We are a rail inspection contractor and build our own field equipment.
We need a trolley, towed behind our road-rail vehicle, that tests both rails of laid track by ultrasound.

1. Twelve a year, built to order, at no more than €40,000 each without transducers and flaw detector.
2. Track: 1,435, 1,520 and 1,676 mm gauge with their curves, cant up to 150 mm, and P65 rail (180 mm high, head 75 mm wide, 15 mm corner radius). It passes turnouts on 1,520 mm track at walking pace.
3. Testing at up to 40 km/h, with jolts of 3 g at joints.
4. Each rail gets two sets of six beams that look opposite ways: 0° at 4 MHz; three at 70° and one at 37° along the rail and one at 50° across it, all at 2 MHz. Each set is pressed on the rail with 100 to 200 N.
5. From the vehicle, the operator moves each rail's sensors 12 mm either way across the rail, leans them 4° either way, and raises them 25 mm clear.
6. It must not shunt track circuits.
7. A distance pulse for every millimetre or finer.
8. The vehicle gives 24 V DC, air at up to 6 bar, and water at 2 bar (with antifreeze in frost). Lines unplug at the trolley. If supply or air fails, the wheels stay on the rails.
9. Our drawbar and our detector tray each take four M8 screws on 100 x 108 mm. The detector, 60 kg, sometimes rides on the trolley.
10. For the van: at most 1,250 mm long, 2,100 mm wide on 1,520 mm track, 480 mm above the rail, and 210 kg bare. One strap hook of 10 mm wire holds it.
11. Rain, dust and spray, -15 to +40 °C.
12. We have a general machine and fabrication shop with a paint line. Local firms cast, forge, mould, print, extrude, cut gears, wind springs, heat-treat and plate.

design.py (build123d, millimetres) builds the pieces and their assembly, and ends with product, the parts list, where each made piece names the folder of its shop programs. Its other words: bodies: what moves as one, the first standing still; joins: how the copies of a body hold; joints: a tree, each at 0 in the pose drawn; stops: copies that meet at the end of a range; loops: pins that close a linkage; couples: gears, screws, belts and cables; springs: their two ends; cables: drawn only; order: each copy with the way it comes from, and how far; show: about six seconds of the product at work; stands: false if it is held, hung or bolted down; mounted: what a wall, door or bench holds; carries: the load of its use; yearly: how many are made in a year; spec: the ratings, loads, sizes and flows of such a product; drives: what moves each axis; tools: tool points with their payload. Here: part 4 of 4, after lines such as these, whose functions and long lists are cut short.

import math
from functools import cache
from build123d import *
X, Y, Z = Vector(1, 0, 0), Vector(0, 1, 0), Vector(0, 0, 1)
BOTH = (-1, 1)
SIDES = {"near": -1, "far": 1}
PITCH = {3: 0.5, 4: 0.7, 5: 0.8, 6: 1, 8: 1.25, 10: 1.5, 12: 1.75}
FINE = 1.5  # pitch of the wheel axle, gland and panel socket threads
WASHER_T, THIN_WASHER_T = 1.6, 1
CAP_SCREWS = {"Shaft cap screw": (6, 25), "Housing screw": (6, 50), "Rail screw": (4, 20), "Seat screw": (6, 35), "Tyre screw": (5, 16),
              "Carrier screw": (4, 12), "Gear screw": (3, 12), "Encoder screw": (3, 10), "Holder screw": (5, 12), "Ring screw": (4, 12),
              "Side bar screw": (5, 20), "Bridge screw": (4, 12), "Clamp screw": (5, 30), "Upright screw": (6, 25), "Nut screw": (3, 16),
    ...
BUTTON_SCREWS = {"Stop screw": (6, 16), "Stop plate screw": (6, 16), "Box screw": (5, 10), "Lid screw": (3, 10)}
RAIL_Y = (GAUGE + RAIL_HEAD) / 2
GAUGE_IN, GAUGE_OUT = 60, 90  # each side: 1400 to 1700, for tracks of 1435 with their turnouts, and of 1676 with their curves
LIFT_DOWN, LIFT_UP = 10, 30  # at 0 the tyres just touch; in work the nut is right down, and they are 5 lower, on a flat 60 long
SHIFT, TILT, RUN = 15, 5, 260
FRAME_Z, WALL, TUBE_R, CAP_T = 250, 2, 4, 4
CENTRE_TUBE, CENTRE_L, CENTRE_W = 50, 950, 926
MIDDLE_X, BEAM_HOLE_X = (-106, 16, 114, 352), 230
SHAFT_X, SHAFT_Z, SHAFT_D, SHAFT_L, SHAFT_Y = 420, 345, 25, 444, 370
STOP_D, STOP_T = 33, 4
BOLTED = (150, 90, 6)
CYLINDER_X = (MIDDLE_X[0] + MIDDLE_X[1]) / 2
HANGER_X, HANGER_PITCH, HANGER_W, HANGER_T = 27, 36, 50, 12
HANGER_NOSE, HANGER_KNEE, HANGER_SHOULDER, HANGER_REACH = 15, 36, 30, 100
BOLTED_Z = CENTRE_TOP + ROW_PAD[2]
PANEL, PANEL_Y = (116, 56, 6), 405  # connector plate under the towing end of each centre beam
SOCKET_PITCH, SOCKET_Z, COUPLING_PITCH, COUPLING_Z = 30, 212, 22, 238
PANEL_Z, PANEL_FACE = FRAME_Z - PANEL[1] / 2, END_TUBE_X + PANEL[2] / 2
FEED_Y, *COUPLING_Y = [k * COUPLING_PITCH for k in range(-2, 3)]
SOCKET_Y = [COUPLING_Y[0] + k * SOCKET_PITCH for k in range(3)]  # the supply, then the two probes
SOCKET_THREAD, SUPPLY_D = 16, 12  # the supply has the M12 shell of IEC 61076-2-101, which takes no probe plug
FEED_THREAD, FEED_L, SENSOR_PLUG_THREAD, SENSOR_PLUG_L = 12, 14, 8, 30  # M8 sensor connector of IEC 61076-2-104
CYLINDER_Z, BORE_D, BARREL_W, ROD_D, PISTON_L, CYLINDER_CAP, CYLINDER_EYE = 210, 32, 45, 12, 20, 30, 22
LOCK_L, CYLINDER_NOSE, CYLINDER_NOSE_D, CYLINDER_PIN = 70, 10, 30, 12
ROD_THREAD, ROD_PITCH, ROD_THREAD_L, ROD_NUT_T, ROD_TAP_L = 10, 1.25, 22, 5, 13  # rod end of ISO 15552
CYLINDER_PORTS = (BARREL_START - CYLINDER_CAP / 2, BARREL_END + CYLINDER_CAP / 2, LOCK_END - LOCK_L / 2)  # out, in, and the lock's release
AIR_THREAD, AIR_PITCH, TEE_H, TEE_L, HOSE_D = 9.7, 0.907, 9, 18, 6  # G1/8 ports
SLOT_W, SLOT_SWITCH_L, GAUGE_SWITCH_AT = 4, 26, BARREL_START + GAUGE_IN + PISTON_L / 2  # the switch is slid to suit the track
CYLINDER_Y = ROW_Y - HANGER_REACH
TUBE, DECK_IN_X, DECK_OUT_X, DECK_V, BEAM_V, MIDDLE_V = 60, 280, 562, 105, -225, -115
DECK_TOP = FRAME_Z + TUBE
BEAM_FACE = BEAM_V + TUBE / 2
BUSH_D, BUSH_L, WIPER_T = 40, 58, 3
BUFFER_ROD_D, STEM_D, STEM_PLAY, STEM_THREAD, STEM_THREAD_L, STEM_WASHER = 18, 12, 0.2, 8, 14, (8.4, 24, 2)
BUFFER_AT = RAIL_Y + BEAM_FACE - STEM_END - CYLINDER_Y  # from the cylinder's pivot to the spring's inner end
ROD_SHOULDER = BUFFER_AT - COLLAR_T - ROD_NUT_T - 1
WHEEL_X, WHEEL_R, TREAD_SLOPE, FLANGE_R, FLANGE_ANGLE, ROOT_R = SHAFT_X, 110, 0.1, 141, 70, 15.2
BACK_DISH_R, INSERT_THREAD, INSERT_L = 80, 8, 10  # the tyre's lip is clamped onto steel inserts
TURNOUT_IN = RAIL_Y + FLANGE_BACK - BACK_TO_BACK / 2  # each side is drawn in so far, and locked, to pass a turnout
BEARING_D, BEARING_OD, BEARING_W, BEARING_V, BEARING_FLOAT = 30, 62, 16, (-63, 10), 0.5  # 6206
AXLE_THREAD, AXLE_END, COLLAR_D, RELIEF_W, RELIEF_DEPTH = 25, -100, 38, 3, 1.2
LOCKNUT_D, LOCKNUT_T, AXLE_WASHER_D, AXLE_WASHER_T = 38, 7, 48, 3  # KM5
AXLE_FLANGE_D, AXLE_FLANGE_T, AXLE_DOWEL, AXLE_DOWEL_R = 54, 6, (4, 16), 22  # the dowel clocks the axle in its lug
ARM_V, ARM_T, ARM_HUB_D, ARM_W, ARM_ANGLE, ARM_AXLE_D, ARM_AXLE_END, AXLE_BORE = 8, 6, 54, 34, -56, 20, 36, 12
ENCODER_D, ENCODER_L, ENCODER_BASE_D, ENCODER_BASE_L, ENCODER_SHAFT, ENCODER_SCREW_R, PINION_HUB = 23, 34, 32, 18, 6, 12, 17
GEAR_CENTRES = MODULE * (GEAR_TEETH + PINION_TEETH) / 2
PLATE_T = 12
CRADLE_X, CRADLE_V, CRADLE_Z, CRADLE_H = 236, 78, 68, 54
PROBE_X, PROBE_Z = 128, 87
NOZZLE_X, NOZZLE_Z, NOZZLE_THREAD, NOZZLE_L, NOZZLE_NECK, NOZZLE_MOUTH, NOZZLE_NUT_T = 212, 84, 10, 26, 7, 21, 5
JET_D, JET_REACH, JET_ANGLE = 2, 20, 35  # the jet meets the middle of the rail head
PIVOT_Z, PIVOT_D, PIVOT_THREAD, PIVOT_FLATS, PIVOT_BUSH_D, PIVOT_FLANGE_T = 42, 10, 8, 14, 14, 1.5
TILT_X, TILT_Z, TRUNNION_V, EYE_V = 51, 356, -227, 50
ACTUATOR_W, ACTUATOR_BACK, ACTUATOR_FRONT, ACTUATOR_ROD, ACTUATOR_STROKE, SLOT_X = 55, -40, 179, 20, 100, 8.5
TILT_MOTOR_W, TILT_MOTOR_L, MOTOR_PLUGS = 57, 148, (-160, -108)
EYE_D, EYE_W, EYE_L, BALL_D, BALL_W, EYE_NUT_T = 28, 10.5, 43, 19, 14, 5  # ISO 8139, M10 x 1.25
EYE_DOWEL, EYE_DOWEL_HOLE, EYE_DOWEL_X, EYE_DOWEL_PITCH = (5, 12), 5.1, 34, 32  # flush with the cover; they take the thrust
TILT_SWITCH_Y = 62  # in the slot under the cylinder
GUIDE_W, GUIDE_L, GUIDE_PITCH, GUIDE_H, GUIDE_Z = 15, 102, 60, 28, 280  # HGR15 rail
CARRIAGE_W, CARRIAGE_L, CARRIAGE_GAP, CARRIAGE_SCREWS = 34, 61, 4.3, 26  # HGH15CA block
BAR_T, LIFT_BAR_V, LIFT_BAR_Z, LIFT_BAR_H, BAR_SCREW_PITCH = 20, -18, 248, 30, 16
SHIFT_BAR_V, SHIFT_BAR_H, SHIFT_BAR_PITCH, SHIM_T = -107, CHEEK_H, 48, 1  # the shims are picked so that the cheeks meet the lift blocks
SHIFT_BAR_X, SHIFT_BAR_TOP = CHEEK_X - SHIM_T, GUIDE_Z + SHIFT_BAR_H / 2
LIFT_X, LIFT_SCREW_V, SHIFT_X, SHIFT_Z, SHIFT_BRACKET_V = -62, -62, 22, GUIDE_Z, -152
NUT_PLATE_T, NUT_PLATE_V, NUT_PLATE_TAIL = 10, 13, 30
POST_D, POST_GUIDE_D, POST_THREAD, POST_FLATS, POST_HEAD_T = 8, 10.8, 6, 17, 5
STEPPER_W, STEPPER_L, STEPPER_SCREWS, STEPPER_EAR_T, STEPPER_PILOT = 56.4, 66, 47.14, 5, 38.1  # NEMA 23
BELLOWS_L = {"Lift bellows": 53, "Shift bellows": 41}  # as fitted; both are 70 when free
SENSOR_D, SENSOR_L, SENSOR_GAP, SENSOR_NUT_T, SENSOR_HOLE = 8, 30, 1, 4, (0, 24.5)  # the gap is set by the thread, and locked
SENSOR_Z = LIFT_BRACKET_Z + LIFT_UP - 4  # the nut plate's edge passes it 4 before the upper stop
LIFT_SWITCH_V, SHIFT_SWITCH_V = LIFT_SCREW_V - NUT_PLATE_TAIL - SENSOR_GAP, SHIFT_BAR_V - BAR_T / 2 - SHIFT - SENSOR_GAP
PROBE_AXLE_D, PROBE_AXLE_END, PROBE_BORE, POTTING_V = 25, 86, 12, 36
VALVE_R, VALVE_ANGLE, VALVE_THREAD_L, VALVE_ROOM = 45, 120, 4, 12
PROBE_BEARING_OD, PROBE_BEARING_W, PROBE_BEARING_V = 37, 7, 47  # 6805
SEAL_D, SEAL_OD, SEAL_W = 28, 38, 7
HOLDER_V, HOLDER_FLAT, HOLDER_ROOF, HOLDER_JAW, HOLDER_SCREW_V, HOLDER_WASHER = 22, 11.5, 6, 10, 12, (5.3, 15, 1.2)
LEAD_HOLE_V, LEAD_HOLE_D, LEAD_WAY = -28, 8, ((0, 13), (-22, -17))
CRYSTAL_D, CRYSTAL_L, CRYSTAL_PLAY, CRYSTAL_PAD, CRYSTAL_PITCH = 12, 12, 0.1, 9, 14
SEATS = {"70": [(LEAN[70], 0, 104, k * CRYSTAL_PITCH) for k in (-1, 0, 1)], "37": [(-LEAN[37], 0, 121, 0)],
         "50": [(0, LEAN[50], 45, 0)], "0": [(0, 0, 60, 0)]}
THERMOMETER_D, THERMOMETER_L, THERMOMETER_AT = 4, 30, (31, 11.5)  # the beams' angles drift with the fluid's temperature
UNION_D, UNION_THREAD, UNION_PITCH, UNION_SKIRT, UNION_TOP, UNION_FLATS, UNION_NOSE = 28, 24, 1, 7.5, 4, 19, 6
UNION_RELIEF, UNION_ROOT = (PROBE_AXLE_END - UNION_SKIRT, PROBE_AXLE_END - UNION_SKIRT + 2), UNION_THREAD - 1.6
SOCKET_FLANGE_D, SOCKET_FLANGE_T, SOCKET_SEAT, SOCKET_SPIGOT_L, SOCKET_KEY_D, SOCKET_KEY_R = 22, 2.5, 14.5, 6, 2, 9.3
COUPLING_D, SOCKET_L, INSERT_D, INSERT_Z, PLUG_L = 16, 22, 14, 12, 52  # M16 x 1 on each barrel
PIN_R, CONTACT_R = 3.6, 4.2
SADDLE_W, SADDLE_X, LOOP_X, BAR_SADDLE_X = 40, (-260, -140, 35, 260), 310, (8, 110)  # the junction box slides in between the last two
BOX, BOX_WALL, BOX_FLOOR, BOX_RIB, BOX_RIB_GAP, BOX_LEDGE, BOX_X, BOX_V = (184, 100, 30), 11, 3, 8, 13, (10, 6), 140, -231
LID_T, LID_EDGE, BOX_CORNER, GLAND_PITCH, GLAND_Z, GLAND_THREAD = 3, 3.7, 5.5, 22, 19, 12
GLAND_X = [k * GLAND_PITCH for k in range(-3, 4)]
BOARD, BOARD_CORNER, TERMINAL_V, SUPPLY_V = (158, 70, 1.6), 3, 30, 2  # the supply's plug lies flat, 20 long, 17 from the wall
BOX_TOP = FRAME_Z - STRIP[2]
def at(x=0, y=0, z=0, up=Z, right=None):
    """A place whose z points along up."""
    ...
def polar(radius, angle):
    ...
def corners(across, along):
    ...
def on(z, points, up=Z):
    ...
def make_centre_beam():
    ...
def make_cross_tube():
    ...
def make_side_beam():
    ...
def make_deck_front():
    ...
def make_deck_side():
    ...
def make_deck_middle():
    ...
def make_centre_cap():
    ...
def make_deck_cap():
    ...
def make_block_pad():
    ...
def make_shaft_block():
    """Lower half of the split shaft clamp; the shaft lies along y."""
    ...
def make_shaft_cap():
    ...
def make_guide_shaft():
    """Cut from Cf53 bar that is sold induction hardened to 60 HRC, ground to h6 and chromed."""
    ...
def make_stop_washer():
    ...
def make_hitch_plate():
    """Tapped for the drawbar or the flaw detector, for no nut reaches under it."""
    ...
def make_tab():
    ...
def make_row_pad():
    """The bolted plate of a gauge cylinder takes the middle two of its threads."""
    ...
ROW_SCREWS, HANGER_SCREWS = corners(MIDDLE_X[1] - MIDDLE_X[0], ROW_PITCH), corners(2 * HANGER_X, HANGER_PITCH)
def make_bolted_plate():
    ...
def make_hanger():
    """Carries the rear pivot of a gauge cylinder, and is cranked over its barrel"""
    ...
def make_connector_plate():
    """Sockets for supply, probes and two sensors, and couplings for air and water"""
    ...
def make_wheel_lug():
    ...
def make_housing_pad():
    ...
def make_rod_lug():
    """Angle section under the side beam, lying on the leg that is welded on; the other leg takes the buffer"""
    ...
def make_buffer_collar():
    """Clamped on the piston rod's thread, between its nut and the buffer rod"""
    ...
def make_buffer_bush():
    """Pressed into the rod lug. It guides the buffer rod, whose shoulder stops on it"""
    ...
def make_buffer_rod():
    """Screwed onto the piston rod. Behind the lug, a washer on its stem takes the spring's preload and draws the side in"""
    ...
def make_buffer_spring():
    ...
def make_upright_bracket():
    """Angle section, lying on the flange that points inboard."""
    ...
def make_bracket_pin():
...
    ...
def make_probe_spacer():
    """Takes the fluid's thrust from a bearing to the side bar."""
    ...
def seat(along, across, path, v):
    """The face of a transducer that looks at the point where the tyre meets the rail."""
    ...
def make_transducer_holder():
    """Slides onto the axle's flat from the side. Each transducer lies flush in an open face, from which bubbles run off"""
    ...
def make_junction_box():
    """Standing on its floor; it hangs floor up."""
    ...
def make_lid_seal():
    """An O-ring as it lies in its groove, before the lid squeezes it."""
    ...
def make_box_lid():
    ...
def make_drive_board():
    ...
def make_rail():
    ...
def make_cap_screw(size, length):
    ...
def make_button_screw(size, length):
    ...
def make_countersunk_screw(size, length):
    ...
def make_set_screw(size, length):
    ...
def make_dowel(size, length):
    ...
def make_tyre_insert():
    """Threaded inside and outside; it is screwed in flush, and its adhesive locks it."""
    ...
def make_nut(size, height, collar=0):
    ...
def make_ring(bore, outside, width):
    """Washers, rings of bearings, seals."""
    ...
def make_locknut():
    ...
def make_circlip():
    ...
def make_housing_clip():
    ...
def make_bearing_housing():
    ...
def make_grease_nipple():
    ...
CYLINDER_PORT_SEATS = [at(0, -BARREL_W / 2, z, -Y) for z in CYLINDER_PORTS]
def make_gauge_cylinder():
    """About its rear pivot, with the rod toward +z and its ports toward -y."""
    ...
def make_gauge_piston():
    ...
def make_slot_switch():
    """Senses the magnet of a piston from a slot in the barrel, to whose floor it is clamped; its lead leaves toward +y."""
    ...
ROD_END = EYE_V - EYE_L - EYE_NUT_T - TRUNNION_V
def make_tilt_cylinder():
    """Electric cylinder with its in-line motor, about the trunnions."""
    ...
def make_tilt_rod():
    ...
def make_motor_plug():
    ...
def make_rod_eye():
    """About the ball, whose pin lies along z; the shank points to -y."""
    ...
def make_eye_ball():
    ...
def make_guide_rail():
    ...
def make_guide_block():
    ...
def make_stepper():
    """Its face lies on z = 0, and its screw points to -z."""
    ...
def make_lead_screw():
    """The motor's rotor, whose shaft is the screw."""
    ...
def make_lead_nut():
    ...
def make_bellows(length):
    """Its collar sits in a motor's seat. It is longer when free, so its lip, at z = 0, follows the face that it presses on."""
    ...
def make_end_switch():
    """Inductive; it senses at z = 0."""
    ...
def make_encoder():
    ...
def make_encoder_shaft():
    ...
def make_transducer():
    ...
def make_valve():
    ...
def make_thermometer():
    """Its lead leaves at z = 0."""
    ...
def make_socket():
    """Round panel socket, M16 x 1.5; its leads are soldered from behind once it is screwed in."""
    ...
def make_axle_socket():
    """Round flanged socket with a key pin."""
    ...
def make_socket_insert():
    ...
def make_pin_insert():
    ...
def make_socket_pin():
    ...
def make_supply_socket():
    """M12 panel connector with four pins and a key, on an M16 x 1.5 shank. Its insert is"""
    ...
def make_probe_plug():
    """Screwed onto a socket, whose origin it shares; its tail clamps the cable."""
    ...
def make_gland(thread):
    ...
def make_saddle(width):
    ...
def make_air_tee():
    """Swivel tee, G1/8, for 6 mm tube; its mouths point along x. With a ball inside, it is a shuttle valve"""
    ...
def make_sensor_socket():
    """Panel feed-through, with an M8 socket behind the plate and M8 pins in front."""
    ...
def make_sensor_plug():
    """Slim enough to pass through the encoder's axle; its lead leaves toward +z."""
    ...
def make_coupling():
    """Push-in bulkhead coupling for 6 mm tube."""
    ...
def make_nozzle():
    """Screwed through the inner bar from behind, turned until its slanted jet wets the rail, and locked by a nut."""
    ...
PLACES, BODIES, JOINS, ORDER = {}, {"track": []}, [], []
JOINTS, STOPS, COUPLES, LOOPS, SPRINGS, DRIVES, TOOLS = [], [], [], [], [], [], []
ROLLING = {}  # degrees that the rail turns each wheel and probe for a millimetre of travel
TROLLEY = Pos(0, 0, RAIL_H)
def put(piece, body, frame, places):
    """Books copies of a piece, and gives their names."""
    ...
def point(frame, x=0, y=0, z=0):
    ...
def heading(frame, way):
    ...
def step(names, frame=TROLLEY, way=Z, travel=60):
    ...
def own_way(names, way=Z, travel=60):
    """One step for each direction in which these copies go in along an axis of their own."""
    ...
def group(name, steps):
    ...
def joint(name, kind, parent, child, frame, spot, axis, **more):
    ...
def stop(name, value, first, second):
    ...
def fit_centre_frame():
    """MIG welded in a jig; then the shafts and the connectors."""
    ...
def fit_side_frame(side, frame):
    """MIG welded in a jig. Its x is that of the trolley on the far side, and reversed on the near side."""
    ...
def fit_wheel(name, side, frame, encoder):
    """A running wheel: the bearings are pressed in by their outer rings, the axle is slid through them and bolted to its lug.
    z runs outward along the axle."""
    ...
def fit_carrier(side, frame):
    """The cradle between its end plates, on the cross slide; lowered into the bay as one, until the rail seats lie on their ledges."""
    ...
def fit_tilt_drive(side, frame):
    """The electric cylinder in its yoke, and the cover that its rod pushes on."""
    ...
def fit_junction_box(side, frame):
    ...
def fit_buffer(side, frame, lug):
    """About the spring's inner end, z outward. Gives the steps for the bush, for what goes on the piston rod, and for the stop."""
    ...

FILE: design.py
def fit_gauge_cylinder(side, lug):
    """Hung from a bolted plate between the middle members; it moves the side frame through the buffer.

    The far one is run out to its gauge switch and vented: locked there, it holds the centre frame in the middle of the track.
    The near one presses the flanges on the rails and follows the gauge. Without air it locks too, and the two buffers then yield
    to a track that is up to 40 narrower.
    A turnout is passed slowly, probes up, with both drawn in to their turnout switches and locked. The flanges then stand like a
    wheelset's, 1458.5 from the back of one to the face of the other, so the check rail keeps them 17.5 off the frog's nose."""
    s = SIDES[side]
    frame = TROLLEY * at(CYLINDER_X, s * CYLINDER_Y, 0, Z, s * X)
    add = lambda piece, *places: put(piece, "centre frame", frame, places)
    pivot, outside = at(0, 0, CYLINDER_Z, Y, -X), HANGER_X + HANGER_T / 2
    top = lambda lift, points: [at(x, HANGER_REACH + y, BOLTED_Z + BOLTED[2] + lift) for x, y in points]
    slot = lambda k, y: at(k * (BARREL_W / 2 - SLOT_W), y, CYLINDER_Z, k * X, -k * Z)
    mount = group(f"{side} cylinder mount", [step(add("Bolted plate", at(0, HANGER_REACH, BOLTED_Z))),
                                             step(add("Hanger", *[at(k * HANGER_X, 0, CYLINDER_Z, X) for k in BOTH]), way=-Z),
                                             step(add("Hanger washer", *top(0, HANGER_SCREWS))),
                                             step(add("Hanger screw", *top(WASHER_T, HANGER_SCREWS)))])
    barrel, piston = add("Gauge cylinder", pivot), put("Gauge piston", f"{side} piston", frame, [pivot])
    switches = add("Turnout switch", slot(-1, GAUGE_SWITCH_AT - TURNOUT_IN))
    switches += add("Gauge switch", slot(1, GAUGE_SWITCH_AT)) if side == "far" else []
    bush, on_rod, behind_lug = fit_buffer(side, frame * pivot * at(z=BUFFER_AT), lug)
    ram = group(f"{side} ram", [step(barrel + piston + switches), *on_rod])
    ports = [pivot * place for place in CYLINDER_PORT_SEATS]
    # The run takes 3.8 bar, 305 N, which holds the laden trolley up a cant of 150.
    # The gauge is set at 6 bar, 480 N, while the wheels roll; a flange would climb at 560 N.
    DRIVES.append({"joint": f"{side} gauge", "by": barrel + piston, "rated": 305, "peak": 480, "speed": 50, "brake": True})
    for end in (-GAUGE_IN, GAUGE_OUT):
        stop(f"{side} gauge", end, piston[0], barrel[0])
    return [bush, {"put": ram, "path": [[0, -s * 35, 0], [0, 0, -80]]}, step(mount, travel=140),
            step(add("Row washer", *top(0, ROW_SCREWS))), step(add("Row screw", *top(WASHER_T, ROW_SCREWS))),
            *own_way(add("Pivot bolt", at(outside, 0, CYLINDER_Z, X)), travel=100),
            *own_way(add("Lock nut M12", at(-outside, 0, CYLINDER_Z, -X)), travel=30), *behind_lug,
            *own_way(add("Air tee", *ports[:2]) + add("Shuttle valve", ports[2]))]


def fit_trolley():
    steps = fit_centre_frame()
    for side, s in SIDES.items():
        frame = FRAMES[side]
        half, beam, lug = fit_side_frame(side, frame)
        for e in BOTH:
            left = e * s < 0
            half += fit_wheel(f"{side} wheel {2 - left}", side, frame * at(e * WHEEL_X, 0, WHEEL_R, Y, -X), encoder=left and side == "near")
        carrier, cheek = fit_carrier(side, frame)
        stop(f"{side} shift", -SHIFT, cheek, beam)
        half += carrier + fit_tilt_drive(side, frame) + fit_junction_box(side, frame)
        ends = [at(e * SHAFT_X, s * (SHAFT_Y + SHAFT_L), SHAFT_Z, s * Y) for e in BOTH]
        steps += [step(group(f"{side} side", half), frame, Y, 290), *own_way(put("Stop washer", "centre frame", TROLLEY, ends)),
                  *own_way(put("Stop screw", "centre frame", TROLLEY, [end * at(z=STOP_T) for end in ends])),
                  *fit_gauge_cylinder(side, lug)]
    ORDER.extend([{"group": "trolley", "steps": steps}, step(list(RAILS.values())), step(["@trolley"], travel=100)])


FRAMES = {side: TROLLEY * at(0, s * RAIL_Y, 0, Z, s * X) for side, s in SIDES.items()}
RAILS = {side: put("Rail", "track", Pos(), [at(0, s * RAIL_Y)])[0] for side, s in SIDES.items()}
joint("travel", "slide", "track", "centre frame", TROLLEY, (0, -RAIL_Y, 0), X, range=[-RUN, RUN], lifts_off=True)
fit_trolley()


# ======== Cables and hoses
GREY, RUBBER, HOSE, BEND = "#a9aca6 plastic", "black rubber", "#2f6fc0 plastic", 3.3  # bend radius, in diameters
CENTRE, CABLES = "centre frame", []
GLAND_LEVEL, RISE_V, TIED_Z, SAG_Z, PORT_X = BOX_TOP - GLAND_Z, BEAM_FACE + 53, FRAME_Z - 4, 150, PANEL_FACE - 8
SOCKET_V, COUPLING_V = ([PANEL_Y + y - RAIL_Y for y in row] for row in (SOCKET_Y, COUPLING_Y))
LANE_V = [(CENTRE_W - CENTRE_TUBE) / 2 + 6.5 * (k - 2) - RAIL_Y for k in range(5)]  # side by side under the centre beam
CUP_V, FEED_V, FEED_X = PROBE_AXLE_END - SOCKET_SPIGOT_L, PANEL_Y + FEED_Y - RAIL_Y, PANEL_FACE - FEED_L - SENSOR_PLUG_L + 8
SLACK_R, SLACK_TURNS = 5.3, 2  # the coil that each lead makes in the open end of a probe axle


def to_feed(lane, level, port_z):
    """From under the centre beam to the plug on a sensor's socket."""
    return [(FEED_X - 135, lane, level), (FEED_X - 45, FEED_V, port_z), (FEED_X, FEED_V, port_z)]


def run(d, finish, frame, corners):
    """A cable through rounded corners (body, x, y, z)."""
    spots, through, radius = [Vector(*corner[1:]) for corner in corners], [], BEND * d

    def note(k, spot, way):
        through.append([corners[k][0], point(frame, *spot), heading(frame, way.normalized())])

    note(0, spots[0], spots[1] - spots[0])
    for k in range(1, len(spots) - 1):
        before, after = (spots[k] - spots[k - 1]).normalized(), (spots[k + 1] - spots[k]).normalized()
        half = math.radians(before.get_angle(after)) / 2
        note(k, spots[k] - before * radius * math.tan(half), before)
        note(k, spots[k] + (after - before).normalized() * radius * (1 / math.cos(half) - 1), before + after)
        note(k, spots[k] + after * radius * math.tan(half), after)
    note(-1, spots[-1], spots[-1] - spots[-2])
    CABLES.append({"d": d, "finish": finish, "through": through})


def lay(side, d, finish, *corners):
    """Corners are (body, x along the track, v, height)."""
    run(d, finish, FRAMES[side], [(body, SIDES[side] * x, v, z) for body, x, v, z in corners])


def fixed_to(body, *spots):
    return [(body, *spot) for spot in spots]


def wire_drives(side):
    """The supply of a junction box, and its cables to the motors and home switches."""
    s, xs, on_bar = SIDES[side], [BOX_X + x for x in GLAND_X], SHIFT_BAR_TOP + 4
    frame, slide, case = (f"{side} {body}" for body in ("frame", "slide", "tilt case"))

    def leave(k, top):
        return fixed_to(frame, (xs[k], BOX_V + TERMINAL_V, GLAND_LEVEL), (xs[k], RISE_V, GLAND_LEVEL), (xs[k], RISE_V, top))

    inlet, v, low = BOX_X + s * GLAND_X[1], SOCKET_V[0], SAG_Z + 30
    lay(side, 6, RUBBER, *fixed_to(frame, (inlet, BOX_V - SUPPLY_V - 4, GLAND_LEVEL), (inlet, BOX_V - 105, GLAND_LEVEL)),
        *fixed_to(CENTRE, (inlet + 20, v, low), (PORT_X - 105, v, low), (PORT_X - 55, v, SOCKET_Z), (PORT_X, v, SOCKET_Z)))
    # Shift switch, lift switch and tilt switch
    v, z = SHIFT_SWITCH_V - SENSOR_L, SHIFT_Z + SENSOR_HOLE[1]
    lay(side, 3, GREY, *leave(0, z), *fixed_to(frame, (xs[0], v - 17, z), (SHIFT_X, v - 17, z), (SHIFT_X, v, z)))
    v, tail = SHIFT_BAR_V + 3, LIFT_SWITCH_V - SENSOR_L
    lay(side, 3, GREY, *leave(6, on_bar),
        *fixed_to(slide, (xs[6], v, on_bar), (-16, v, on_bar), (-20, tail - 20, on_bar + 14), (LIFT_X, tail - 20, SENSOR_Z),
                  (LIFT_X, tail, SENSOR_Z)))
    x, v, z = TILT_X + SLOT_X, TRUNNION_V + TILT_SWITCH_Y + SLOT_SWITCH_L / 2, TILT_Z - ACTUATOR_W / 2 - 2
    lay(side, 3, GREY, *leave(3, z), *fixed_to(case, (x + 30, v + 20, z), (x, v + 20, z), (x, v, z)))
    # Lift motor and shift motor
    v, back, z = SHIFT_BAR_V - 1.5, LIFT_SCREW_V - STEPPER_W / 2, SHIFT_BAR_TOP + STEPPER_L - 10
    lay(side, 5, GREY, *leave(1, on_bar),
        *fixed_to(slide, (xs[1], v, on_bar), (-8, v, on_bar), (LIFT_X, back - 30, z), (LIFT_X, back, z)))
    x, v, z = BAR_SADDLE_X[1], SHIFT_BAR_V + STEPPER_L, SHIFT_BAR_TOP - SHIFT_BAR_H - 4
    lay(side, 5, GREY, *fixed_to(frame, (xs[5], BOX_V + TERMINAL_V, GLAND_LEVEL), (xs[5], RISE_V + 15, GLAND_LEVEL)),
        *fixed_to(slide, (x, SHIFT_BAR_V - 24, z), (x, v, z), (x - 30, v, SHIFT_Z), (SHIFT_X + STEPPER_W / 2, v, SHIFT_Z)))
    # Tilt encoder, and tilt motor with its brake
    for k, socket, reach in zip((4, 2)[::s], MOTOR_PLUGS[::-1], (6, 18)):
        x, v, z = TILT_X + TILT_MOTOR_W / 2 + reach, TRUNNION_V + socket, DECK_TOP + 2 * k
        lay(side, 4.5, GREY, *leave(k, z), (frame, xs[k] + 12, BEAM_V - 35, z),
            *fixed_to(case, (x + 24, v, z + 8), (x + 24, v, TILT_Z), (x, v, TILT_Z)))


def wire_cradle(side):
    """Probe cables and water hoses rise behind the end plates, and hang in a loop between the frames."""
    frame, cradle = f"{side} frame", f"{side} cradle"
    for e in BOTH:
        probe = (e * PROBE_X, 14 - PROBE_AXLE_END - PLUG_L, PROBE_Z), -160, 6, SOCKET_V[1:], SOCKET_Z, LANE_V[3]
        water = (e * NOZZLE_X, 8 - CRADLE_V - NOZZLE_MOUTH, NOZZLE_Z), -121, -6, COUPLING_V[2:], COUPLING_Z, LANE_V[4]
        for (x, start, z), v, aside, ports, port_z, lane in (probe, water):
            loop_x, port = e * (LOOP_X + aside), ports[e > 0]
            if e > 0:
                rest = [(loop_x, port, SAG_Z), (loop_x, port, port_z)]
            else:
                rest = [(loop_x, lane, SAG_Z), (loop_x, lane, TIED_Z), (PORT_X - 100, lane, TIED_Z), (PORT_X - 40, port, port_z)]
            lay(side, HOSE_D, RUBBER, *fixed_to(cradle, (x, start, z), (x, v, z), (loop_x - e * 20, v, z)),
                *fixed_to(frame, (loop_x, v, TIED_Z), (loop_x, BEAM_V - 45, TIED_Z), (loop_x, BEAM_V - 45, SAG_Z)),
                *fixed_to(CENTRE, *rest, (PORT_X, port, port_z)))
        wire_probe(cradle, FRAMES[side] * at(e * PROBE_X, 0, PROBE_Z, e * Y, -e * X), inner=-e)


def slack(end, angle):
    """From the potting to a solder cup at that end of a probe axle; the coil lets the socket be drawn out by 25."""
    start, count = POTTING_V + 2, 4 * SLACK_TURNS
    rise = (CUP_V - 4 - start) / count
    coil = [(*polar(SLACK_R, angle + 90 * k), end * (start + k * rise)) for k in range(count + 1)]
    return [*coil, (*polar(CONTACT_R, angle), end * CUP_V)]


def wire_probe(body, frame, inner):
    """Six coaxial leads go through the axle to the inner socket, and the thermometer's lead to the outer one."""
    over, way_y, v = HOLDER_FLAT + 12, sum(LEAD_WAY[1]) / 2, LEAD_HOLE_V - 2.8
    run(1.2, GREY, frame, fixed_to(body, (*THERMOMETER_AT, -HOLDER_V), (*THERMOMETER_AT, v), (THERMOMETER_AT[0], over, v), (0, over, v),
                                   (0, -3, v), *slack(-inner, 270)))
    for k, place in enumerate(seat(*s) for seats in SEATS.values() for s in seats):
        back, clear = ((place * Pos(0, 0, CRYSTAL_L + more)).position for more in (0, 6 + 1.5 * k))
        x, y, v = (-0.7, 0.7)[k % 2], 1.5 + 1.3 * (k // 2), LEAD_HOLE_V + 1.3 * (k // 2 - 1)
        way_x = LEAD_WAY[0][1] - (5, 2)[k % 2]
        round_axle = [(way_x, way_y, v), (way_x + 12, way_y, v), (way_x + 12, over, v)]
        lead = ([back, clear, (clear.X, clear.Y, v)] if k < 4 else [back, clear, (way_x, way_y, clear.Z + 2), *round_axle] if k == 4
                else [(CRYSTAL_D / 2, way_y, 0), (way_x, way_y, 0), *round_axle])
        run(1.2, RUBBER, frame, fixed_to(body, *lead, (x, over, v), (x, y, v), *slack(inner, 60 * k)))


def wire_air(side):
    """A hose to the tee on each port of a gauge cylinder, and one from each tee to the shuttle valve on its lock."""
    rear, front, lock = (CYLINDER_Y + y - RAIL_Y for y in CYLINDER_PORTS)
    low, mouth = CYLINDER_Z - BARREL_W / 2 - TEE_H, TEE_L - 8
    for port, lane, tee, hand, aside in zip(COUPLING_V, LANE_V[1:], (rear, front), (1, -1), (62, 42)):
        x, pilot_x = CYLINDER_X + hand * 48, CYLINDER_X - hand * aside
        lay(side, HOSE_D, HOSE, *fixed_to(CENTRE, (PORT_X, port, COUPLING_Z), (PORT_X - 35, port, COUPLING_Z), (PORT_X - 105, lane, TIED_Z),
                                          (x + 23, lane, TIED_Z), (x, lane, TIED_Z - 10), (x, tee, TIED_Z - 10), (x, tee, low),
                                          (CYLINDER_X + hand * mouth, tee, low)))
        lay(side, HOSE_D, HOSE, *fixed_to(CENTRE, (CYLINDER_X - hand * mouth, tee, low), (pilot_x, tee, low), (pilot_x, lock, low),
                                          (CYLINDER_X - hand * mouth, lock, low)))


def wire_switch(side, hand, place, lane, level, port_z):
    """From a reed switch on one flank of a gauge cylinder, under the middle member beside it, to the connector plate."""
    x, v, under = CYLINDER_X + hand * (BARREL_W / 2 + 2), CYLINDER_Y + place + SLOT_SWITCH_L / 2 - RAIL_Y, MIDDLE_X[hand > 0]
    lay(side, 3, GREY, *fixed_to(CENTRE, (x, v, CYLINDER_Z), (x, v + 20, CYLINDER_Z), (under, v + 20, CYLINDER_Z), (under, v + 20, level),
                                 (under, lane, level), *to_feed(lane, level, port_z)))


def wire_encoder():
    """Through the hollow axle, coiled in the deck's window, and along the centre beam to its plug on the near connector plate."""
    x, z = polar(GEAR_CENTRES - ENCODER_D / 2, ARM_ANGLE)
    outlet, coil_x, lane = ARM_V + ARM_T + ENCODER_L - 4, -367, LANE_V[0]
    front, back, top, bottom = BEAM_FACE + 45, BEAM_FACE + 5, DECK_TOP + 26, TIED_Z
    turns = [(front, top), (back, top), (back, bottom), (front, bottom)] * 4
    coil = [(coil_x + 1.5 * k, v, height) for k, (v, height) in enumerate(turns[:-1])]
    loop_x = coil[-1][0]
    lay("near", 4, RUBBER,
        *fixed_to("near frame", (x - WHEEL_X, outlet, WHEEL_R + z), (-WHEEL_X, outlet, WHEEL_R), (-WHEEL_X, AXLE_END - 25, WHEEL_R),
                  (coil_x, front, bottom - 40), *coil, (loop_x, BEAM_V - 45, bottom), (loop_x, BEAM_V - 45, SAG_Z)),
        *fixed_to(CENTRE, (loop_x, lane, SAG_Z), (loop_x, lane, TIED_Z), *to_feed(lane, TIED_Z, COUPLING_Z)))


for name in SIDES:
    wire_drives(name)
    wire_cradle(name)
    wire_air(name)
    wire_switch(name, -SIDES[name], GAUGE_SWITCH_AT - TURNOUT_IN, LANE_V[0] - 2, TIED_Z - 3, SOCKET_Z)
wire_switch("far", 1, GAUGE_SWITCH_AT, LANE_V[0], TIED_Z, COUPLING_Z)
wire_encoder()


def copies(piece, shape):
    return [place * shape for place in PLACES[piece]]


if __name__ == "__main__":
    assembly = Compound(children=[
        *copies("Centre beam", make_centre_beam()),  # Centre beam
        *copies("Cross tube", make_cross_tube()),  # Cross tube
        *copies("Centre cap", make_centre_cap()),  # Centre cap
        *copies("Block pad", make_block_pad()),  # Block pad
        *copies("Shaft block", make_shaft_block()),  # Shaft block
        *copies("Shaft cap", make_shaft_cap()),  # Shaft cap
        *copies("Row pad", make_row_pad()),  # Row pad
        *copies("Hitch plate", make_hitch_plate()),  # Hitch plate
        *copies("Tab", make_tab()),  # Tab
        *copies("Connector plate", make_connector_plate()),  # Connector plate
        *copies("Bolted plate", make_bolted_plate()),  # Bolted plate
        *copies("Side beam", make_side_beam()),  # Side beam
        *copies("Deck side", make_deck_side()),  # Deck side
        *copies("Deck middle", make_deck_middle()),  # Deck middle
        *copies("Deck front", make_deck_front()),  # Deck front
        *copies("Deck cap", make_deck_cap()),  # Deck cap
        *copies("Wheel lug", make_wheel_lug()),  # Wheel lug
        *copies("Housing pad", make_housing_pad()),  # Housing pad
        *copies("Seat ledge", make_seat_ledge()),  # Seat ledge
        *copies("Rail seat", make_rail_seat()),  # Rail seat
        *copies("Upright bracket", make_upright_bracket()),  # Upright bracket
        *copies("Riser", make_riser()),  # Riser
        *copies("Rod lug", make_rod_lug()),  # Rod lug
        *copies("Ledge", make_ledge()),  # Ledge
        *copies("Box strip", make_box_strip()),  # Box strip
        *copies("Guide shaft", make_guide_shaft()),  # Guide shaft
        *copies("Stop washer", make_stop_washer()),  # Stop washer
        *copies("Hanger", make_hanger()),  # Hanger
        *copies("Buffer collar", make_buffer_collar()),  # Buffer collar

        *copies("Buffer bush", make_buffer_bush()),  # Buffer bush
        *copies("Buffer rod", make_buffer_rod()),  # Buffer rod
        *copies("Buffer spring", make_buffer_spring()),  # Buffer spring
        *copies("Bracket pin", make_bracket_pin()),  # Bracket pin
        *copies("Stop plate", make_stop_plate()),  # Stop plate
        *copies("Wheel tyre", make_wheel_tyre()),  # Wheel tyre
        *copies("Wheel body", make_wheel_body()),  # Wheel body
        *copies("Encoder wheel body", make_encoder_wheel_body()),  # Encoder wheel body
        *copies("Wheel hub", make_wheel_hub()),  # Wheel hub
        *copies("Encoder hub", make_encoder_hub()),  # Encoder hub
        *copies("Stub axle", make_stub_axle()),  # Stub axle
        *copies("Encoder axle", make_encoder_axle()),  # Encoder axle
        *copies("Bearing spacer", make_bearing_spacer()),  # Bearing spacer
        *copies("Axle washer", make_axle_washer()),  # Axle washer
        *copies("Bearing washer", make_bearing_washer()),  # Bearing washer
        *copies("Hub cap", make_hub_cap()),  # Hub cap
        *copies("Gear carrier", make_gear_carrier()),  # Gear carrier
        *copies("Ring gear", make_ring_gear()),  # Ring gear
        *copies("Pinion", make_pinion()),  # Pinion
        *copies("Arm sleeve", make_arm_sleeve()),  # Arm sleeve
        *copies("Encoder arm", make_encoder_arm()),  # Encoder arm
        *copies("Outer bar", make_outer_bar()),  # Outer bar
        *copies("Inner bar", make_inner_bar()),  # Inner bar
        *copies("End bar", make_end_bar()),  # End bar
        *copies("Axle clamp", make_axle_clamp()),  # Axle clamp
        *copies("Bridge plate", make_bridge_plate()),  # Bridge plate
        *copies("Upright", make_upright()),  # Upright
        *copies("End plate", make_end_plate()),  # End plate
        *copies("Pivot pin", make_pivot_pin()),  # Pivot pin
        *copies("Pivot bush", make_pivot_bush()),  # Pivot bush
        *copies("Cover cleat", make_cover_cleat()),  # Cover cleat
        *copies("Near cover", make_near_cover()),  # Near cover
        *copies("Far cover", make_far_cover()),  # Far cover
        *copies("Eye lug", make_eye_lug()),  # Eye lug
        *copies("Yoke", make_yoke()),  # Yoke
        *copies("Trunnion", make_trunnion()),  # Trunnion
        *copies("Trunnion support", make_trunnion_support()),  # Trunnion support
        *copies("Trunnion bush", make_trunnion_bush()),  # Trunnion bush
        *copies("Cheek", make_cheek()),  # Cheek
        *copies("Lift bar", make_lift_bar()),  # Lift bar
        *copies("Shift bar", make_shift_bar()),  # Shift bar
        *copies("Bar shim", make_bar_shim()),  # Bar shim
        *copies("Motor shelf", make_motor_shelf()),  # Motor shelf
        *copies("Nut bracket", make_nut_bracket()),  # Nut bracket
        *copies("Lift bracket", make_lift_bracket()),  # Lift bracket
        *copies("Nut plate", make_nut_plate()),  # Nut plate
        *copies("Spring post", make_spring_post()),  # Spring post
        *copies("Lift spring", make_lift_spring()),  # Lift spring
        *copies("Screw cap", make_screw_cap()),  # Screw cap
        *copies("Probe tyre", make_probe_tyre()),  # Probe tyre
        *copies("Probe hub", make_probe_hub()),  # Probe hub
        *copies("Clamp ring", make_clamp_ring()),  # Clamp ring
        *copies("Probe axle", make_probe_axle()),  # Probe axle
        *copies("Probe spacer", make_probe_spacer()),  # Probe spacer
        *copies("Union nut", make_union_nut()),  # Union nut
        *copies("Transducer holder", make_transducer_holder()),  # Transducer holder
        *copies("Junction box", make_junction_box()),  # Junction box
        *copies("Lid seal", make_lid_seal()),  # Lid seal
        *copies("Box lid", make_box_lid()),  # Box lid
        *copies("Drive board", make_drive_board()),  # Drive board
        *copies("Rail", make_rail()),  # Rail
        *copies("Bearing housing", make_bearing_housing()),  # Bearing housing
        *copies("Housing clip", make_housing_clip()),  # Housing clip
        *copies("Grease nipple", make_grease_nipple()),  # Grease nipple
        *copies("Gauge cylinder", make_gauge_cylinder()),  # Gauge cylinder
        *copies("Gauge piston", make_gauge_piston()),  # Gauge piston
        *copies("Gauge switch", make_slot_switch()),  # Gauge switch
        *copies("Turnout switch", make_slot_switch()),  # Turnout switch
        *copies("Tilt cylinder", make_tilt_cylinder()),  # Tilt cylinder
        *copies("Tilt rod", make_tilt_rod()),  # Tilt rod
        *copies("Tilt switch", make_slot_switch()),  # Tilt switch
        *copies("Motor plug", make_motor_plug()),  # Motor plug
        *copies("Rod eye", make_rod_eye()),  # Rod eye
        *copies("Eye ball", make_eye_ball()),  # Eye ball
        *copies("Guide rail", make_guide_rail()),  # Guide rail
        *copies("Guide block", make_guide_block()),  # Guide block
        *copies("Stepper", make_stepper()),  # Stepper
        *copies("Lead screw", make_lead_screw()),  # Lead screw
        *copies("Lead nut", make_lead_nut()),  # Lead nut
        *copies("Lift bellows", make_bellows(BELLOWS_L["Lift bellows"])),  # Lift bellows
        *copies("Shift bellows", make_bellows(BELLOWS_L["Shift bellows"])),  # Shift bellows
        *copies("End switch", make_end_switch()),  # End switch
        *copies("Encoder", make_encoder()),  # Encoder
        *copies("Encoder shaft", make_encoder_shaft()),  # Encoder shaft
        *copies("Socket", make_socket()),  # Socket
        *copies("Inner socket", make_axle_socket()),  # Inner socket
        *copies("Socket insert", make_socket_insert()),  # Socket insert
        *copies("Outer socket", make_axle_socket()),  # Outer socket
        *copies("Pin insert", make_pin_insert()),  # Pin insert
        *copies("Socket pin", make_socket_pin()),  # Socket pin
        *copies("Supply socket", make_supply_socket()),  # Supply socket
        *copies("Air tee", make_air_tee()),  # Air tee
        *copies("Shuttle valve", make_air_tee()),  # Shuttle valve
        *copies("Sensor socket", make_sensor_socket()),  # Sensor socket
        *copies("Sensor plug", make_sensor_plug()),  # Sensor plug
        *copies("Switch socket", make_sensor_socket()),  # Switch socket
        *copies("Switch plug", make_sensor_plug()),  # Switch plug
        *copies("Cable saddle", make_saddle(SADDLE_W)),  # Cable saddle
        *copies("Small saddle", make_saddle(BAR_T)),  # Small saddle
        *copies("Axle dowel", make_dowel(*AXLE_DOWEL)),  # Axle dowel
        *copies("Eye dowel", make_dowel(*EYE_DOWEL)),  # Eye dowel
        *copies("Tyre insert", make_tyre_insert()),  # Tyre insert
        *copies("Coupling", make_coupling()),  # Coupling
        *copies("Nozzle", make_nozzle()),  # Nozzle
        *copies("Locknut", make_locknut()),  # Locknut
        *copies("Circlip", make_circlip()),  # Circlip
        *copies("Ball bushing", make_ring(SHAFT_D + 0.04, BUSH_D, BUSH_L)),  # Ball bushing
        *copies("Wiper", make_ring(SHAFT_D + 0.04, BUSH_D, WIPER_T)),  # Wiper
        *copies("Wheel bearing inner", make_ring(BEARING_D, 40, BEARING_W)),  # Wheel bearing inner
        *copies("Wheel bearing outer", make_ring(40.1, BEARING_OD, BEARING_W)),  # Wheel bearing outer
        *copies("Probe bearing inner", make_ring(PROBE_AXLE_D, 28.8, PROBE_BEARING_W)),  # Probe bearing inner
        *copies("Probe bearing outer", make_ring(28.9, PROBE_BEARING_OD, PROBE_BEARING_W)),  # Probe bearing outer
        *copies("Shaft seal", make_ring(SEAL_D, SEAL_OD, SEAL_W)),  # Shaft seal
        *copies("Transducer 70 deg", make_transducer()),  # Transducer 70 deg
        *copies("Transducer 37 deg", make_transducer()),  # Transducer 37 deg
        *copies("Transducer 50 deg", make_transducer()),  # Transducer 50 deg
        *copies("Transducer 0 deg", make_transducer()),  # Transducer 0 deg
        *copies("Thermometer", make_thermometer()),  # Thermometer
        *copies("Fill valve", make_valve()),  # Fill valve
        *copies("Bleed valve", make_valve()),  # Bleed valve
        *copies("Probe plug", make_probe_plug()),  # Probe plug
        *copies("Box gland", make_gland(GLAND_THREAD)),  # Box gland
        *copies("Bracket nut", make_nut(12, 10.8)),  # Bracket nut
        *copies("Arm nut", make_nut(ARM_AXLE_D, 10)),  # Arm nut
        *copies("Eye nut", make_nut(10, EYE_NUT_T)),  # Eye nut
        *copies("Rod nut", make_nut(ROD_THREAD, ROD_NUT_T)),  # Rod nut
        *copies("Buffer nut", make_nut(STEM_THREAD, 6.8, 2.4)),  # Buffer nut
        *copies("Lock nut M12", make_nut(CYLINDER_PIN, 10.8, 3.6)),  # Lock nut M12
        *copies("Nozzle nut", make_nut(NOZZLE_THREAD, NOZZLE_NUT_T)),  # Nozzle nut
        *copies("Switch nut", make_nut(SENSOR_D, SENSOR_NUT_T)),  # Switch nut
        *copies("Holder washer", make_ring(*HOLDER_WASHER)),  # Holder washer
        *copies("Buffer washer", make_ring(*STEM_WASHER)),  # Buffer washer
        *copies("Seat washer", make_ring(6.4, 12, WASHER_T)),  # Seat washer
        *copies("Sealing washer", make_ring(5.7, 10, THIN_WASHER_T)),  # Sealing washer
        *copies("Cover washer", make_ring(6.4, 12, WASHER_T)),  # Cover washer
        *copies("Hanger washer", make_ring(6.4, 12, WASHER_T)),  # Hanger washer
        *copies("Row washer", make_ring(8.4, 16, WASHER_T)),  # Row washer
        *copies("Hub cap screw", make_countersunk_screw(4, 12)),  # Hub cap screw
        *copies("Blanking screw", make_set_screw(4, 5)),  # Blanking screw
        *copies("Pinion screw", make_set_screw(3, 6)),  # Pinion screw
        *copies("Shaft cap screw", make_cap_screw(*CAP_SCREWS["Shaft cap screw"])),  # Shaft cap screw
        *copies("Housing screw", make_cap_screw(*CAP_SCREWS["Housing screw"])),  # Housing screw
        *copies("Rail screw", make_cap_screw(*CAP_SCREWS["Rail screw"])),  # Rail screw
        *copies("Seat screw", make_cap_screw(*CAP_SCREWS["Seat screw"])),  # Seat screw
        *copies("Stop plate screw", make_button_screw(*BUTTON_SCREWS["Stop plate screw"])),  # Stop plate screw
        *copies("Tyre screw", make_cap_screw(*CAP_SCREWS["Tyre screw"])),  # Tyre screw
        *copies("Carrier screw", make_cap_screw(*CAP_SCREWS["Carrier screw"])),  # Carrier screw
        *copies("Gear screw", make_cap_screw(*CAP_SCREWS["Gear screw"])),  # Gear screw
        *copies("Encoder screw", make_cap_screw(*CAP_SCREWS["Encoder screw"])),  # Encoder screw
        *copies("Holder screw", make_cap_screw(*CAP_SCREWS["Holder screw"])),  # Holder screw
        *copies("Ring screw", make_cap_screw(*CAP_SCREWS["Ring screw"])),  # Ring screw
        *copies("Side bar screw", make_cap_screw(*CAP_SCREWS["Side bar screw"])),  # Side bar screw
        *copies("Bridge screw", make_cap_screw(*CAP_SCREWS["Bridge screw"])),  # Bridge screw
        *copies("Clamp screw", make_cap_screw(*CAP_SCREWS["Clamp screw"])),  # Clamp screw
        *copies("Upright screw", make_cap_screw(*CAP_SCREWS["Upright screw"])),  # Upright screw
        *copies("Nut screw", make_cap_screw(*CAP_SCREWS["Nut screw"])),  # Nut screw
        *copies("Lift bracket screw", make_cap_screw(*CAP_SCREWS["Lift bracket screw"])),  # Lift bracket screw
        *copies("Bar screw", make_cap_screw(*CAP_SCREWS["Bar screw"])),  # Bar screw
        *copies("Shift motor screw", make_cap_screw(*CAP_SCREWS["Shift motor screw"])),  # Shift motor screw
        *copies("Guide block screw", make_cap_screw(*CAP_SCREWS["Guide block screw"])),  # Guide block screw
        *copies("Lift motor screw", make_cap_screw(*CAP_SCREWS["Lift motor screw"])),  # Lift motor screw
        *copies("Shelf screw", make_cap_screw(*CAP_SCREWS["Shelf screw"])),  # Shelf screw
        *copies("Ledge screw", make_cap_screw(*CAP_SCREWS["Ledge screw"])),  # Ledge screw
        *copies("Yoke screw", make_cap_screw(*CAP_SCREWS["Yoke screw"])),  # Yoke screw
        *copies("Support screw", make_cap_screw(*CAP_SCREWS["Support screw"])),  # Support screw
        *copies("Eye lug screw", make_cap_screw(*CAP_SCREWS["Eye lug screw"])),  # Eye lug screw
        *copies("Cover screw", make_cap_screw(*CAP_SCREWS["Cover screw"])),  # Cover screw
        *copies("Eye screw", make_cap_screw(*CAP_SCREWS["Eye screw"])),  # Eye screw
        *copies("Board screw", make_cap_screw(*CAP_SCREWS["Board screw"])),  # Board screw
        *copies("Hanger screw", make_cap_screw(*CAP_SCREWS["Hanger screw"])),  # Hanger screw
        *copies("Row screw", make_cap_screw(*CAP_SCREWS["Row screw"])),  # Row screw
        *copies("Pivot bolt", make_cap_screw(*CAP_SCREWS["Pivot bolt"])),  # Pivot bolt
        *copies("Stop screw", make_button_screw(*BUTTON_SCREWS["Stop screw"])),  # Stop screw
        *copies("Box screw", make_button_screw(*BUTTON_SCREWS["Box screw"])),  # Box screw
        *copies("Lid screw", make_button_screw(*BUTTON_SCREWS["Lid screw"])),  # Lid screw
    ])


def made(material, finish, *names):
    return {name: {"folder": name.lower().replace(" ", "_"), "material": material, "finish": finish} for name in names}


def unit(bought, **parts):
    """The parts of one bought unit, each with its finish and grams."""
    return {name.replace("_", " "): {"bought": bought, "finish": finish, "grams": grams} for name, (finish, grams) in parts.items()}


def thread(male, size, pitch, place, length):
    return {"male": male, "d": size, "pitch": pitch, "from": point(place), "to": point(place, 0, 0, -length)}


ORANGE, PALE = "#ff5c0a paint", "#d9dcd2 paint"
PIECES = {
    **made("mild steel S235", ORANGE, "Centre beam", "Cross tube", "Centre cap", "Block pad", "Shaft block", "Shaft cap", "Row pad",
           "Hitch plate", "Tab",
           "Connector plate", "Bolted plate", "Side beam", "Deck side", "Deck middle", "Deck front", "Deck cap", "Wheel lug", "Housing pad",
           "Seat ledge", "Upright bracket", "Riser", "Rod lug", "Ledge", "Box strip"),
    **made("mild steel S235", "zinc steel", "Near cover", "Far cover", "Yoke", "Trunnion", "Stop plate", "Stop washer", "Axle washer",
           "Bearing washer", "Bearing spacer", "Arm sleeve"),
    **made("hardened shaft steel", "chrome", "Guide shaft"),
    **made("alloy steel 42CrMo4", "blackened steel", "Ring gear"),
    **made("alloy steel 42CrMo4", "#38342f steel", "Wheel tyre"),
    **made("steel C45", "zinc steel", "Stub axle", "Encoder axle"),
    **made("stainless steel 303", "stainless steel", "Bracket pin", "Probe axle", "Probe spacer", "Spring post", "Union nut",
           "Buffer rod"),
    **made("stainless steel 304", "stainless steel", "Bar shim", "Lift spring", "Buffer spring"),
    **made("alloy steel 42CrMo4", "nickel", "Pivot pin"),
    **made("aluminium 6061-T6", "#141517 anodised aluminium", "Junction box", "Box lid", "Screw cap"),
    **made("aluminium 6061-T6", "aluminium", "Wheel hub", "Encoder hub", "Hub cap", "Encoder arm", "Probe hub", "Clamp ring", "Hanger",
           "Buffer collar"),
    **made("aluminium 6061-T6", "#dfe2d8 anodised aluminium", "Outer bar", "Inner bar", "End bar", "Axle clamp",
           "Bridge plate", "Upright", "End plate", "Cover cleat", "Eye lug", "Trunnion support", "Cheek", "Lift bar", "Shift bar",
           "Motor shelf", "Nut bracket", "Rail seat", "Lift bracket", "Nut plate"),
    **made("aluminium 6061-T6", "#5c5f60 anodised aluminium", "Gear carrier"),
    **made("phosphor bronze", "bronze", "Pivot bush", "Trunnion bush"),
    **made("acetal (POM)", "#141517 plastic", "Pinion", "Buffer bush"),
    **made("phenolic laminate", "#141517 plastic", "Wheel body", "Encoder wheel body"),  # black cotton fabric grade, 20e-6 a kelvin
    **made("TPU", "#a6700e translucent plastic", "Probe tyre"),
    **made("PA12", "#d8c060 plastic", "Transducer holder"),
    **made("FR4", "green plastic", "Drive board"),
    "Rail": {"bought": "rail P65, 1.6 m", "material": "steel C45", "finish": "#2b231c paint", "grams": 104000, "prop": True},
    **unit("single linear ball bushing unit for a 25 mm shaft, load-plate type, C0 2790 N, with wipers and grease nipple",
           Bearing_housing=("aluminium", 460), Ball_bushing=("steel", 110), Wiper=("black plastic", 4), Housing_clip=("blackened steel", 3),
           Grease_nipple=("brass", 1.6)),
    **unit("pneumatic cylinder, 32 bore, 150 stroke, 6 bar, with spring-applied 600 N rod lock, rear eye and reed switches",
           Gauge_cylinder=("aluminium", 1050), Gauge_piston=("stainless steel", 330), Gauge_switch=("black plastic", 3),
           Turnout_switch=("black plastic", 3)),
    **unit("electric cylinder actuator, 100 stroke, 5 mm ball screw, 650 N, with 24 V 1.5 A 0.8 Nm stepper motor, encoder, brake and "
           "home switch", Tilt_cylinder=(PALE, 2500), Tilt_rod=("stainless steel", 420), Motor_plug=("black plastic", 6),
           Tilt_switch=("black plastic", 3)),
    **unit("stainless rod end bearing M10 x 1.25", Rod_eye=("stainless steel", 60), Eye_ball=("stainless steel", 15)),
    **unit("stainless profile rail, size HGR15, 102 long", Guide_rail=("stainless steel", 148)),
    **unit("stainless linear guide block, size HGH15CA, with end and side seals and scrapers", Guide_block=("stainless steel", 180)),
    **unit("NEMA 23 stepper motor 24 V 1.5 A 1.26 Nm, IP65 with shaft seal and potted lead, with encoder, 2 kN thrust bearings, "
           "Tr8 x 2 lead screw and nut", Stepper=(PALE, 750), Lead_screw=("stainless steel", 100), Lead_nut=("bronze", 17)),
    **unit("NBR bellows 12 x 22 with a 38 collar, 16 long when closed and 70 when free", Lift_bellows=("black rubber", 9),
           Shift_bellows=("black rubber", 9)),
    **unit("inductive proximity sensor M8 x 1, factor 1, 2 mm on aluminium, NPN, 24 V, IP67", End_switch=("brass", 12)),
    **unit("incremental encoder, 360 lines, 5 V, 6 mm shaft, IP65", Encoder=("stainless steel", 50), Encoder_shaft=("stainless steel", 10)),
    **unit("round socket, 7 poles, M16 x 1 coupling, IP67, with an M16 x 1.5 shank or with flange, key pin and O-ring",
           Socket=("chrome", 34), Inner_socket=("chrome", 28), Socket_insert=("black plastic", 3)),
    **unit("round socket, 5 gilt pins, M16 x 1 coupling, IP67 when open, with flange, key pin and O-ring", Outer_socket=("chrome", 28),
           Pin_insert=("black plastic", 1), Socket_pin=("#e9e2c4 brass", 0.1)),
    **unit("round cable plug, 7 poles, M16 x 1 coupling, IP67, with cable clamp", Probe_plug=("black plastic", 22)),
    **unit("M12 panel connector, 4 pins, A-coded, 4 A, IP67, with an M16 x 1.5 shank", Supply_socket=("nickel", 18)),
    **unit("Pt100 temperature sensor in a sealed 4 x 30 sleeve, 4 wires and screen", Thermometer=("stainless steel", 2)),
    **unit("solid stainless threaded insert M5, M8 outside, 10 long, with locking adhesive", Tyre_insert=("stainless steel", 2)),
    **unit("push-in bulkhead coupling M10 for 6 mm tube", Coupling=("nickel", 16)),
    **unit("push-in swivel tee G1/8 for 6 mm tube", Air_tee=("nickel", 16)),
    **unit("shuttle valve, G1/8 outlet, push-in inlets for 6 mm tube", Shuttle_valve=("nickel", 20)),
    **unit("panel feed-through for M8 sensor connectors, 4 poles and screen, IP67", Sensor_socket=("nickel", 12)),
    **unit("M8 sensor plug, 4 poles and screen, IP67", Sensor_plug=("black plastic", 6)),
    **unit("panel feed-through for M8 sensor connectors, 3 poles, IP67", Switch_socket=("nickel", 12)),
    **unit("M8 sensor plug, 3 poles, IP67", Switch_plug=("black plastic", 6)),
    **unit("snap-open nylon cable clamp for bonding, 40 wide", Cable_saddle=("black plastic", 2)),
    **unit("snap-open nylon cable clamp for bonding, 20 wide", Small_saddle=("black plastic", 1)),
    **unit("water jet nozzle M10 with a slanted 2 mm jet, for 6 mm tube", Nozzle=("brass", 20)),
    **unit("locknut KM5, M25 x 1.5, self-locking", Locknut=("zinc steel", 28)),
    **unit("spring steel retaining clip, circlip DIN 472 62 x 2", Circlip=("blackened steel", 10)),
    **unit("ball bearing 6206-2RS", Wheel_bearing_inner=("steel", 65), Wheel_bearing_outer=("steel", 135)),
    **unit("rotary shaft seal 28 x 38 x 7, NBR", Shaft_seal=("black rubber", 6)),
    **unit("O-ring 152 x 2, EPDM", Lid_seal=("black rubber", 2)),
    **unit("bonded sealing washer M5, steel with an NBR lip", Sealing_washer=("zinc steel", 0.4)),
    **unit("large stainless washer ISO 7093 M5", Holder_washer=("stainless steel", 1.5)),
    **unit("large stainless washer ISO 7093 M8", Buffer_washer=("stainless steel", 6)),
    **unit("self-closing fill valve M5 with its seal", Fill_valve=("stainless steel", 4)),
    **unit("bleed valve M5 with its seal", Bleed_valve=("stainless steel", 4)),
    **{f"Transducer {angle} deg": {"bought": f"ultrasonic immersion transducer, {4 if angle == '0' else 2} MHz, {angle} degree beam",
                                   "finish": "black plastic", "grams": 9}
       for angle in SEATS},
    **{name: {"bought": f"ISO4762 M{size}x{length}", "finish": "zinc steel"} for name, (size, length) in CAP_SCREWS.items()},
    **{name: {"bought": f"ISO7380 M{size}x{length}", "finish": "zinc steel"} for name, (size, length) in BUTTON_SCREWS.items()},
    **{name: {"bought": size} for name, size in {
        "Probe bearing inner": "BEARING 6805", "Probe bearing outer": "BEARING 6805",  # stainless and sealed both sides
        "Box gland": "GLAND M12", "Bracket nut": "ISO4032 M12",
        "Arm nut": "ISO4035 M20x1.5", "Eye nut": "ISO4035 M10x1.25", "Lock nut M12": "ISO7040 M12", "Cover washer": "ISO7089 M6",
        "Hanger washer": "ISO7089 M6", "Seat washer": "ISO7089 M6", "Eye dowel": "ISO2338 5x12",
        "Row washer": "ISO7089 M8", "Hub cap screw": "ISO10642 M4x12", "Blanking screw": "ISO4026 M4x5", "Pinion screw": "ISO4026 M3x6",
        "Axle dowel": "ISO2338 4x16", "Nozzle nut": "ISO4035 M10", "Switch nut": "ISO4035 M8x1", "Rod nut": "ISO4035 M10x1.25",
        "Buffer nut": "ISO7040 M8"}.items()},
}
THREADS = {
    "Tilt cylinder": [thread(False, 4, PITCH[4], at(x, y, k * ACTUATOR_W / 2, k * Z), 9) for x, y in YOKE_SCREWS for k in BOTH],
    "Tilt rod": [thread(True, 10, 1.25, at(0, ROD_END, 0, -Y), 20)],
    "Rod eye": [thread(False, 10, 1.25, at(0, -EYE_L, 0, -Y), 18)],
    "Guide block": [thread(False, 4, PITCH[4], place, 5) for place in on(GUIDE_H, corners(CARRIAGE_SCREWS, CARRIAGE_SCREWS))],
    "Encoder": [thread(False, 3, PITCH[3], at(0, k * ENCODER_SCREW_R, 0, -Z), 5) for k in BOTH],
    "End switch": [thread(True, SENSOR_D, 1, at(), SENSOR_L)],
    "Socket": [thread(True, SOCKET_THREAD, FINE, at(), 8)],
    "Supply socket": [thread(True, SOCKET_THREAD, FINE, at(), 8)],
    "Inner socket": [thread(True, COUPLING_D, 1, at(z=SOCKET_L), SOCKET_L - UNION_TOP - UNION_NOSE)],
    "Probe axle": [thread(True, UNION_THREAD, UNION_PITCH, end, PROBE_AXLE_END - UNION_RELIEF[1]) for end in AXLE_ENDS],
    "Union nut": [thread(False, UNION_THREAD, UNION_PITCH, at(), UNION_SKIRT)],
    "Tyre insert": [thread(True, INSERT_THREAD, PITCH[INSERT_THREAD], at(), INSERT_L), thread(False, 5, PITCH[5], at(), INSERT_L)],
    "Gauge piston": [thread(True, ROD_THREAD, ROD_PITCH, at(z=ROD_SHOULDER, up=-Z), ROD_THREAD_L)],
    "Probe plug": [thread(False, COUPLING_D, 1, at(z=11, up=-Z), 11)],
    "Coupling": [thread(True, NOZZLE_THREAD, PITCH[10], at(), 14)],
    "Sensor socket": [thread(True, FEED_THREAD, 1, at(), FEED_L), thread(False, SENSOR_PLUG_THREAD, 1, at(z=-FEED_L, up=-Z), 6)],
    "Sensor plug": [thread(True, SENSOR_PLUG_THREAD, 1, at(), 5.5)],
    "Air tee": [thread(True, AIR_THREAD, AIR_PITCH, at(), 6)],
    "Shuttle valve": [thread(True, AIR_THREAD, AIR_PITCH, at(), 6)],
    "Gauge cylinder": [thread(False, AIR_THREAD, AIR_PITCH, place, 8) for place in CYLINDER_PORT_SEATS],
    "Nozzle": [thread(True, NOZZLE_THREAD, PITCH[10], at(z=NOZZLE_NECK), NOZZLE_NECK + PLATE_T)],
    "Locknut": [thread(False, AXLE_THREAD, FINE, at(z=LOCKNUT_T), LOCKNUT_T)],
    "Fill valve": [thread(True, 5, PITCH[5], at(), VALVE_THREAD_L)],
    "Bleed valve": [thread(True, 5, PITCH[5], at(), VALVE_THREAD_L)],
    "Pivot pin": [thread(True, PIVOT_THREAD, PITCH[8], at(z=-2.5), PLATE_T - 3)],
    "End plate": [thread(False, PIVOT_THREAD, PITCH[8], place, PLATE_T) for place in on(PLATE_T / 2, PIVOTS)],
    "Spring post": [thread(True, POST_THREAD, PITCH[6], at(z=-2), NUT_PLATE_T - 2.5)],
    "Nut plate": [thread(False, POST_THREAD, PITCH[6], place, NUT_PLATE_T) for place in on(NUT_PLATE_T, SPRING_POSTS)],
}
THREADS.update({"Switch socket": THREADS["Sensor socket"], "Switch plug": THREADS["Sensor plug"]})
for name, threads in THREADS.items():
    PIECES[name]["threads"] = threads
for name in ("Circlip", "Housing clip"):
    PIECES[name].update(flexible=True, material="spring steel")
PIECES["Hub cap screw"]["finish"] = "zinc steel"
for name in ("Shaft seal", *BELLOWS_L):
    PIECES[name]["material"] = "rubber NBR"
PIECES["Lid seal"]["material"] = "rubber EPDM"


def scene(seconds, travel, gauge=0, lift=0, shift=0, tilt=0, ride=0, **more):
    axes = {"gauge": gauge, "lift": lift, "shift": shift, "tilt": tilt, "float": ride}
    return {"move": {"travel": travel, **{name: round(travel * turn, 1) for name, turn in ROLLING.items()},
                     **{f"{side} {axis}": value for side in SIDES for axis, value in axes.items()}}, "seconds": seconds, **more}


product = {
    "name": "Rail ultrasonic flaw detection trolley",
    "yearly": 12,
    "pieces": PIECES,
    "bodies": BODIES,
    "joins": JOINS,
    "joints": JOINTS,
    "stops": STOPS,
    "loops": LOOPS,
    "couples": COUPLES,
    "springs": SPRINGS,
    "drives": DRIVES,
    "tools": TOOLS,
    # Supply: 24 V (28.8 on charge), 3 A a side, from the vehicle's batteries through its stop contactor, whose button cuts all drives
    #   and lets the tilt brakes fall in. With the RS-485 bus it goes from the M12 socket of a connector plate by 4 x 0.75 mm2 to J1 of
    #   the drive board, where it is fused. D3 clamps surges and the motors' braking energy from 33 V up, and D4 guards the bus.
    # Logic: 5 V, 0.5 A, from the board's converter U1, which takes 9 to 72 V, for its controller and the encoders.
    # Lift and shift motors, 1.5 A a phase, with their encoders: drivers A2 and A3, connectors J7 and J8, 5 mm cables.
    # Tilt motor, 1.5 A a phase, and its brake, 0.3 A: driver A4 and switch Q1, J6, 4.5 mm cable. Tilt encoder: J5, 4.5 mm cable.
    # Home switches, 24 V, open collector, 3 mm cables: shift and lift on inputs J3 and J4, tilt on J2. No axis is homed against a stop.
    # Distance encoder: 5 V, 0 V, A and B, 40 mA, from the flaw detector, by a screened 4 mm lead to the plug on the near sensor socket.
    # Gauge switch: a reed contact for the vehicle's valve controller, by a 3 mm lead to the plug on the far sensor socket.
    # Turnout switches: reed contacts for the same controller, by a 3 mm lead to the plug on each side's 3-pole switch socket.
    # Transducers: a six-way coaxial cable from the plug on each probe's inner socket to a 7-pole socket of the connector plate, for
    #   the flaw detector in the vehicle.
    # Thermometers: each has the five pins of its probe's outer socket to itself. It is read only to calibrate, so they are dead in work.
    # Air, 6 bar to set the gauge and 3.8 bar on the run: two hoses to each gauge cylinder, either of which opens its lock through the
    #   shuttle valve. Water, 2 bar: a hose to each nozzle. Regulators and valves are in the vehicle; the stop button vents the air.
    "cables": CABLES,
    "order": ORDER,
    "show": [scene(1.3, -RUN + 20, gauge=-40, lift=LIFT_UP - 2), scene(0.8, -RUN + 20, lift=20),
             scene(0.6, -RUN + 20, lift=12, shift=12, tilt=4),
             scene(0.8, -RUN + 20, lift=12, shift=-12, tilt=-4), scene(0.5, -RUN + 20, lift=8), scene(0.4, -RUN + 20),
             scene(0.4, -RUN + 20, lift=-6, ride=6), scene(2.2, RUN - 20, lift=-6, ride=6, steady=True)],
    "carries": [{"on": ["Hitch plate-1"], "newtons": 600}],  # the flaw detector, where it rides on the trolley
    "stands": False,
    "mounted": list(RAILS.values()),
    "spec": {
        "grams": 193000,
        "volts": 24,
        "loads": [{"in": f"Gauge cylinder-{k}", "bar": 6} for k in (1, 2)],  # the air that sets the gauge
        "flows": [{"of": "water", "bar": 2, "in": point(nozzle, z=NOZZLE_NECK), "out": point(nozzle, z=-JET_REACH), "bore": JET_D}
                  for nozzle in PLACES["Nozzle"]],
    },
}
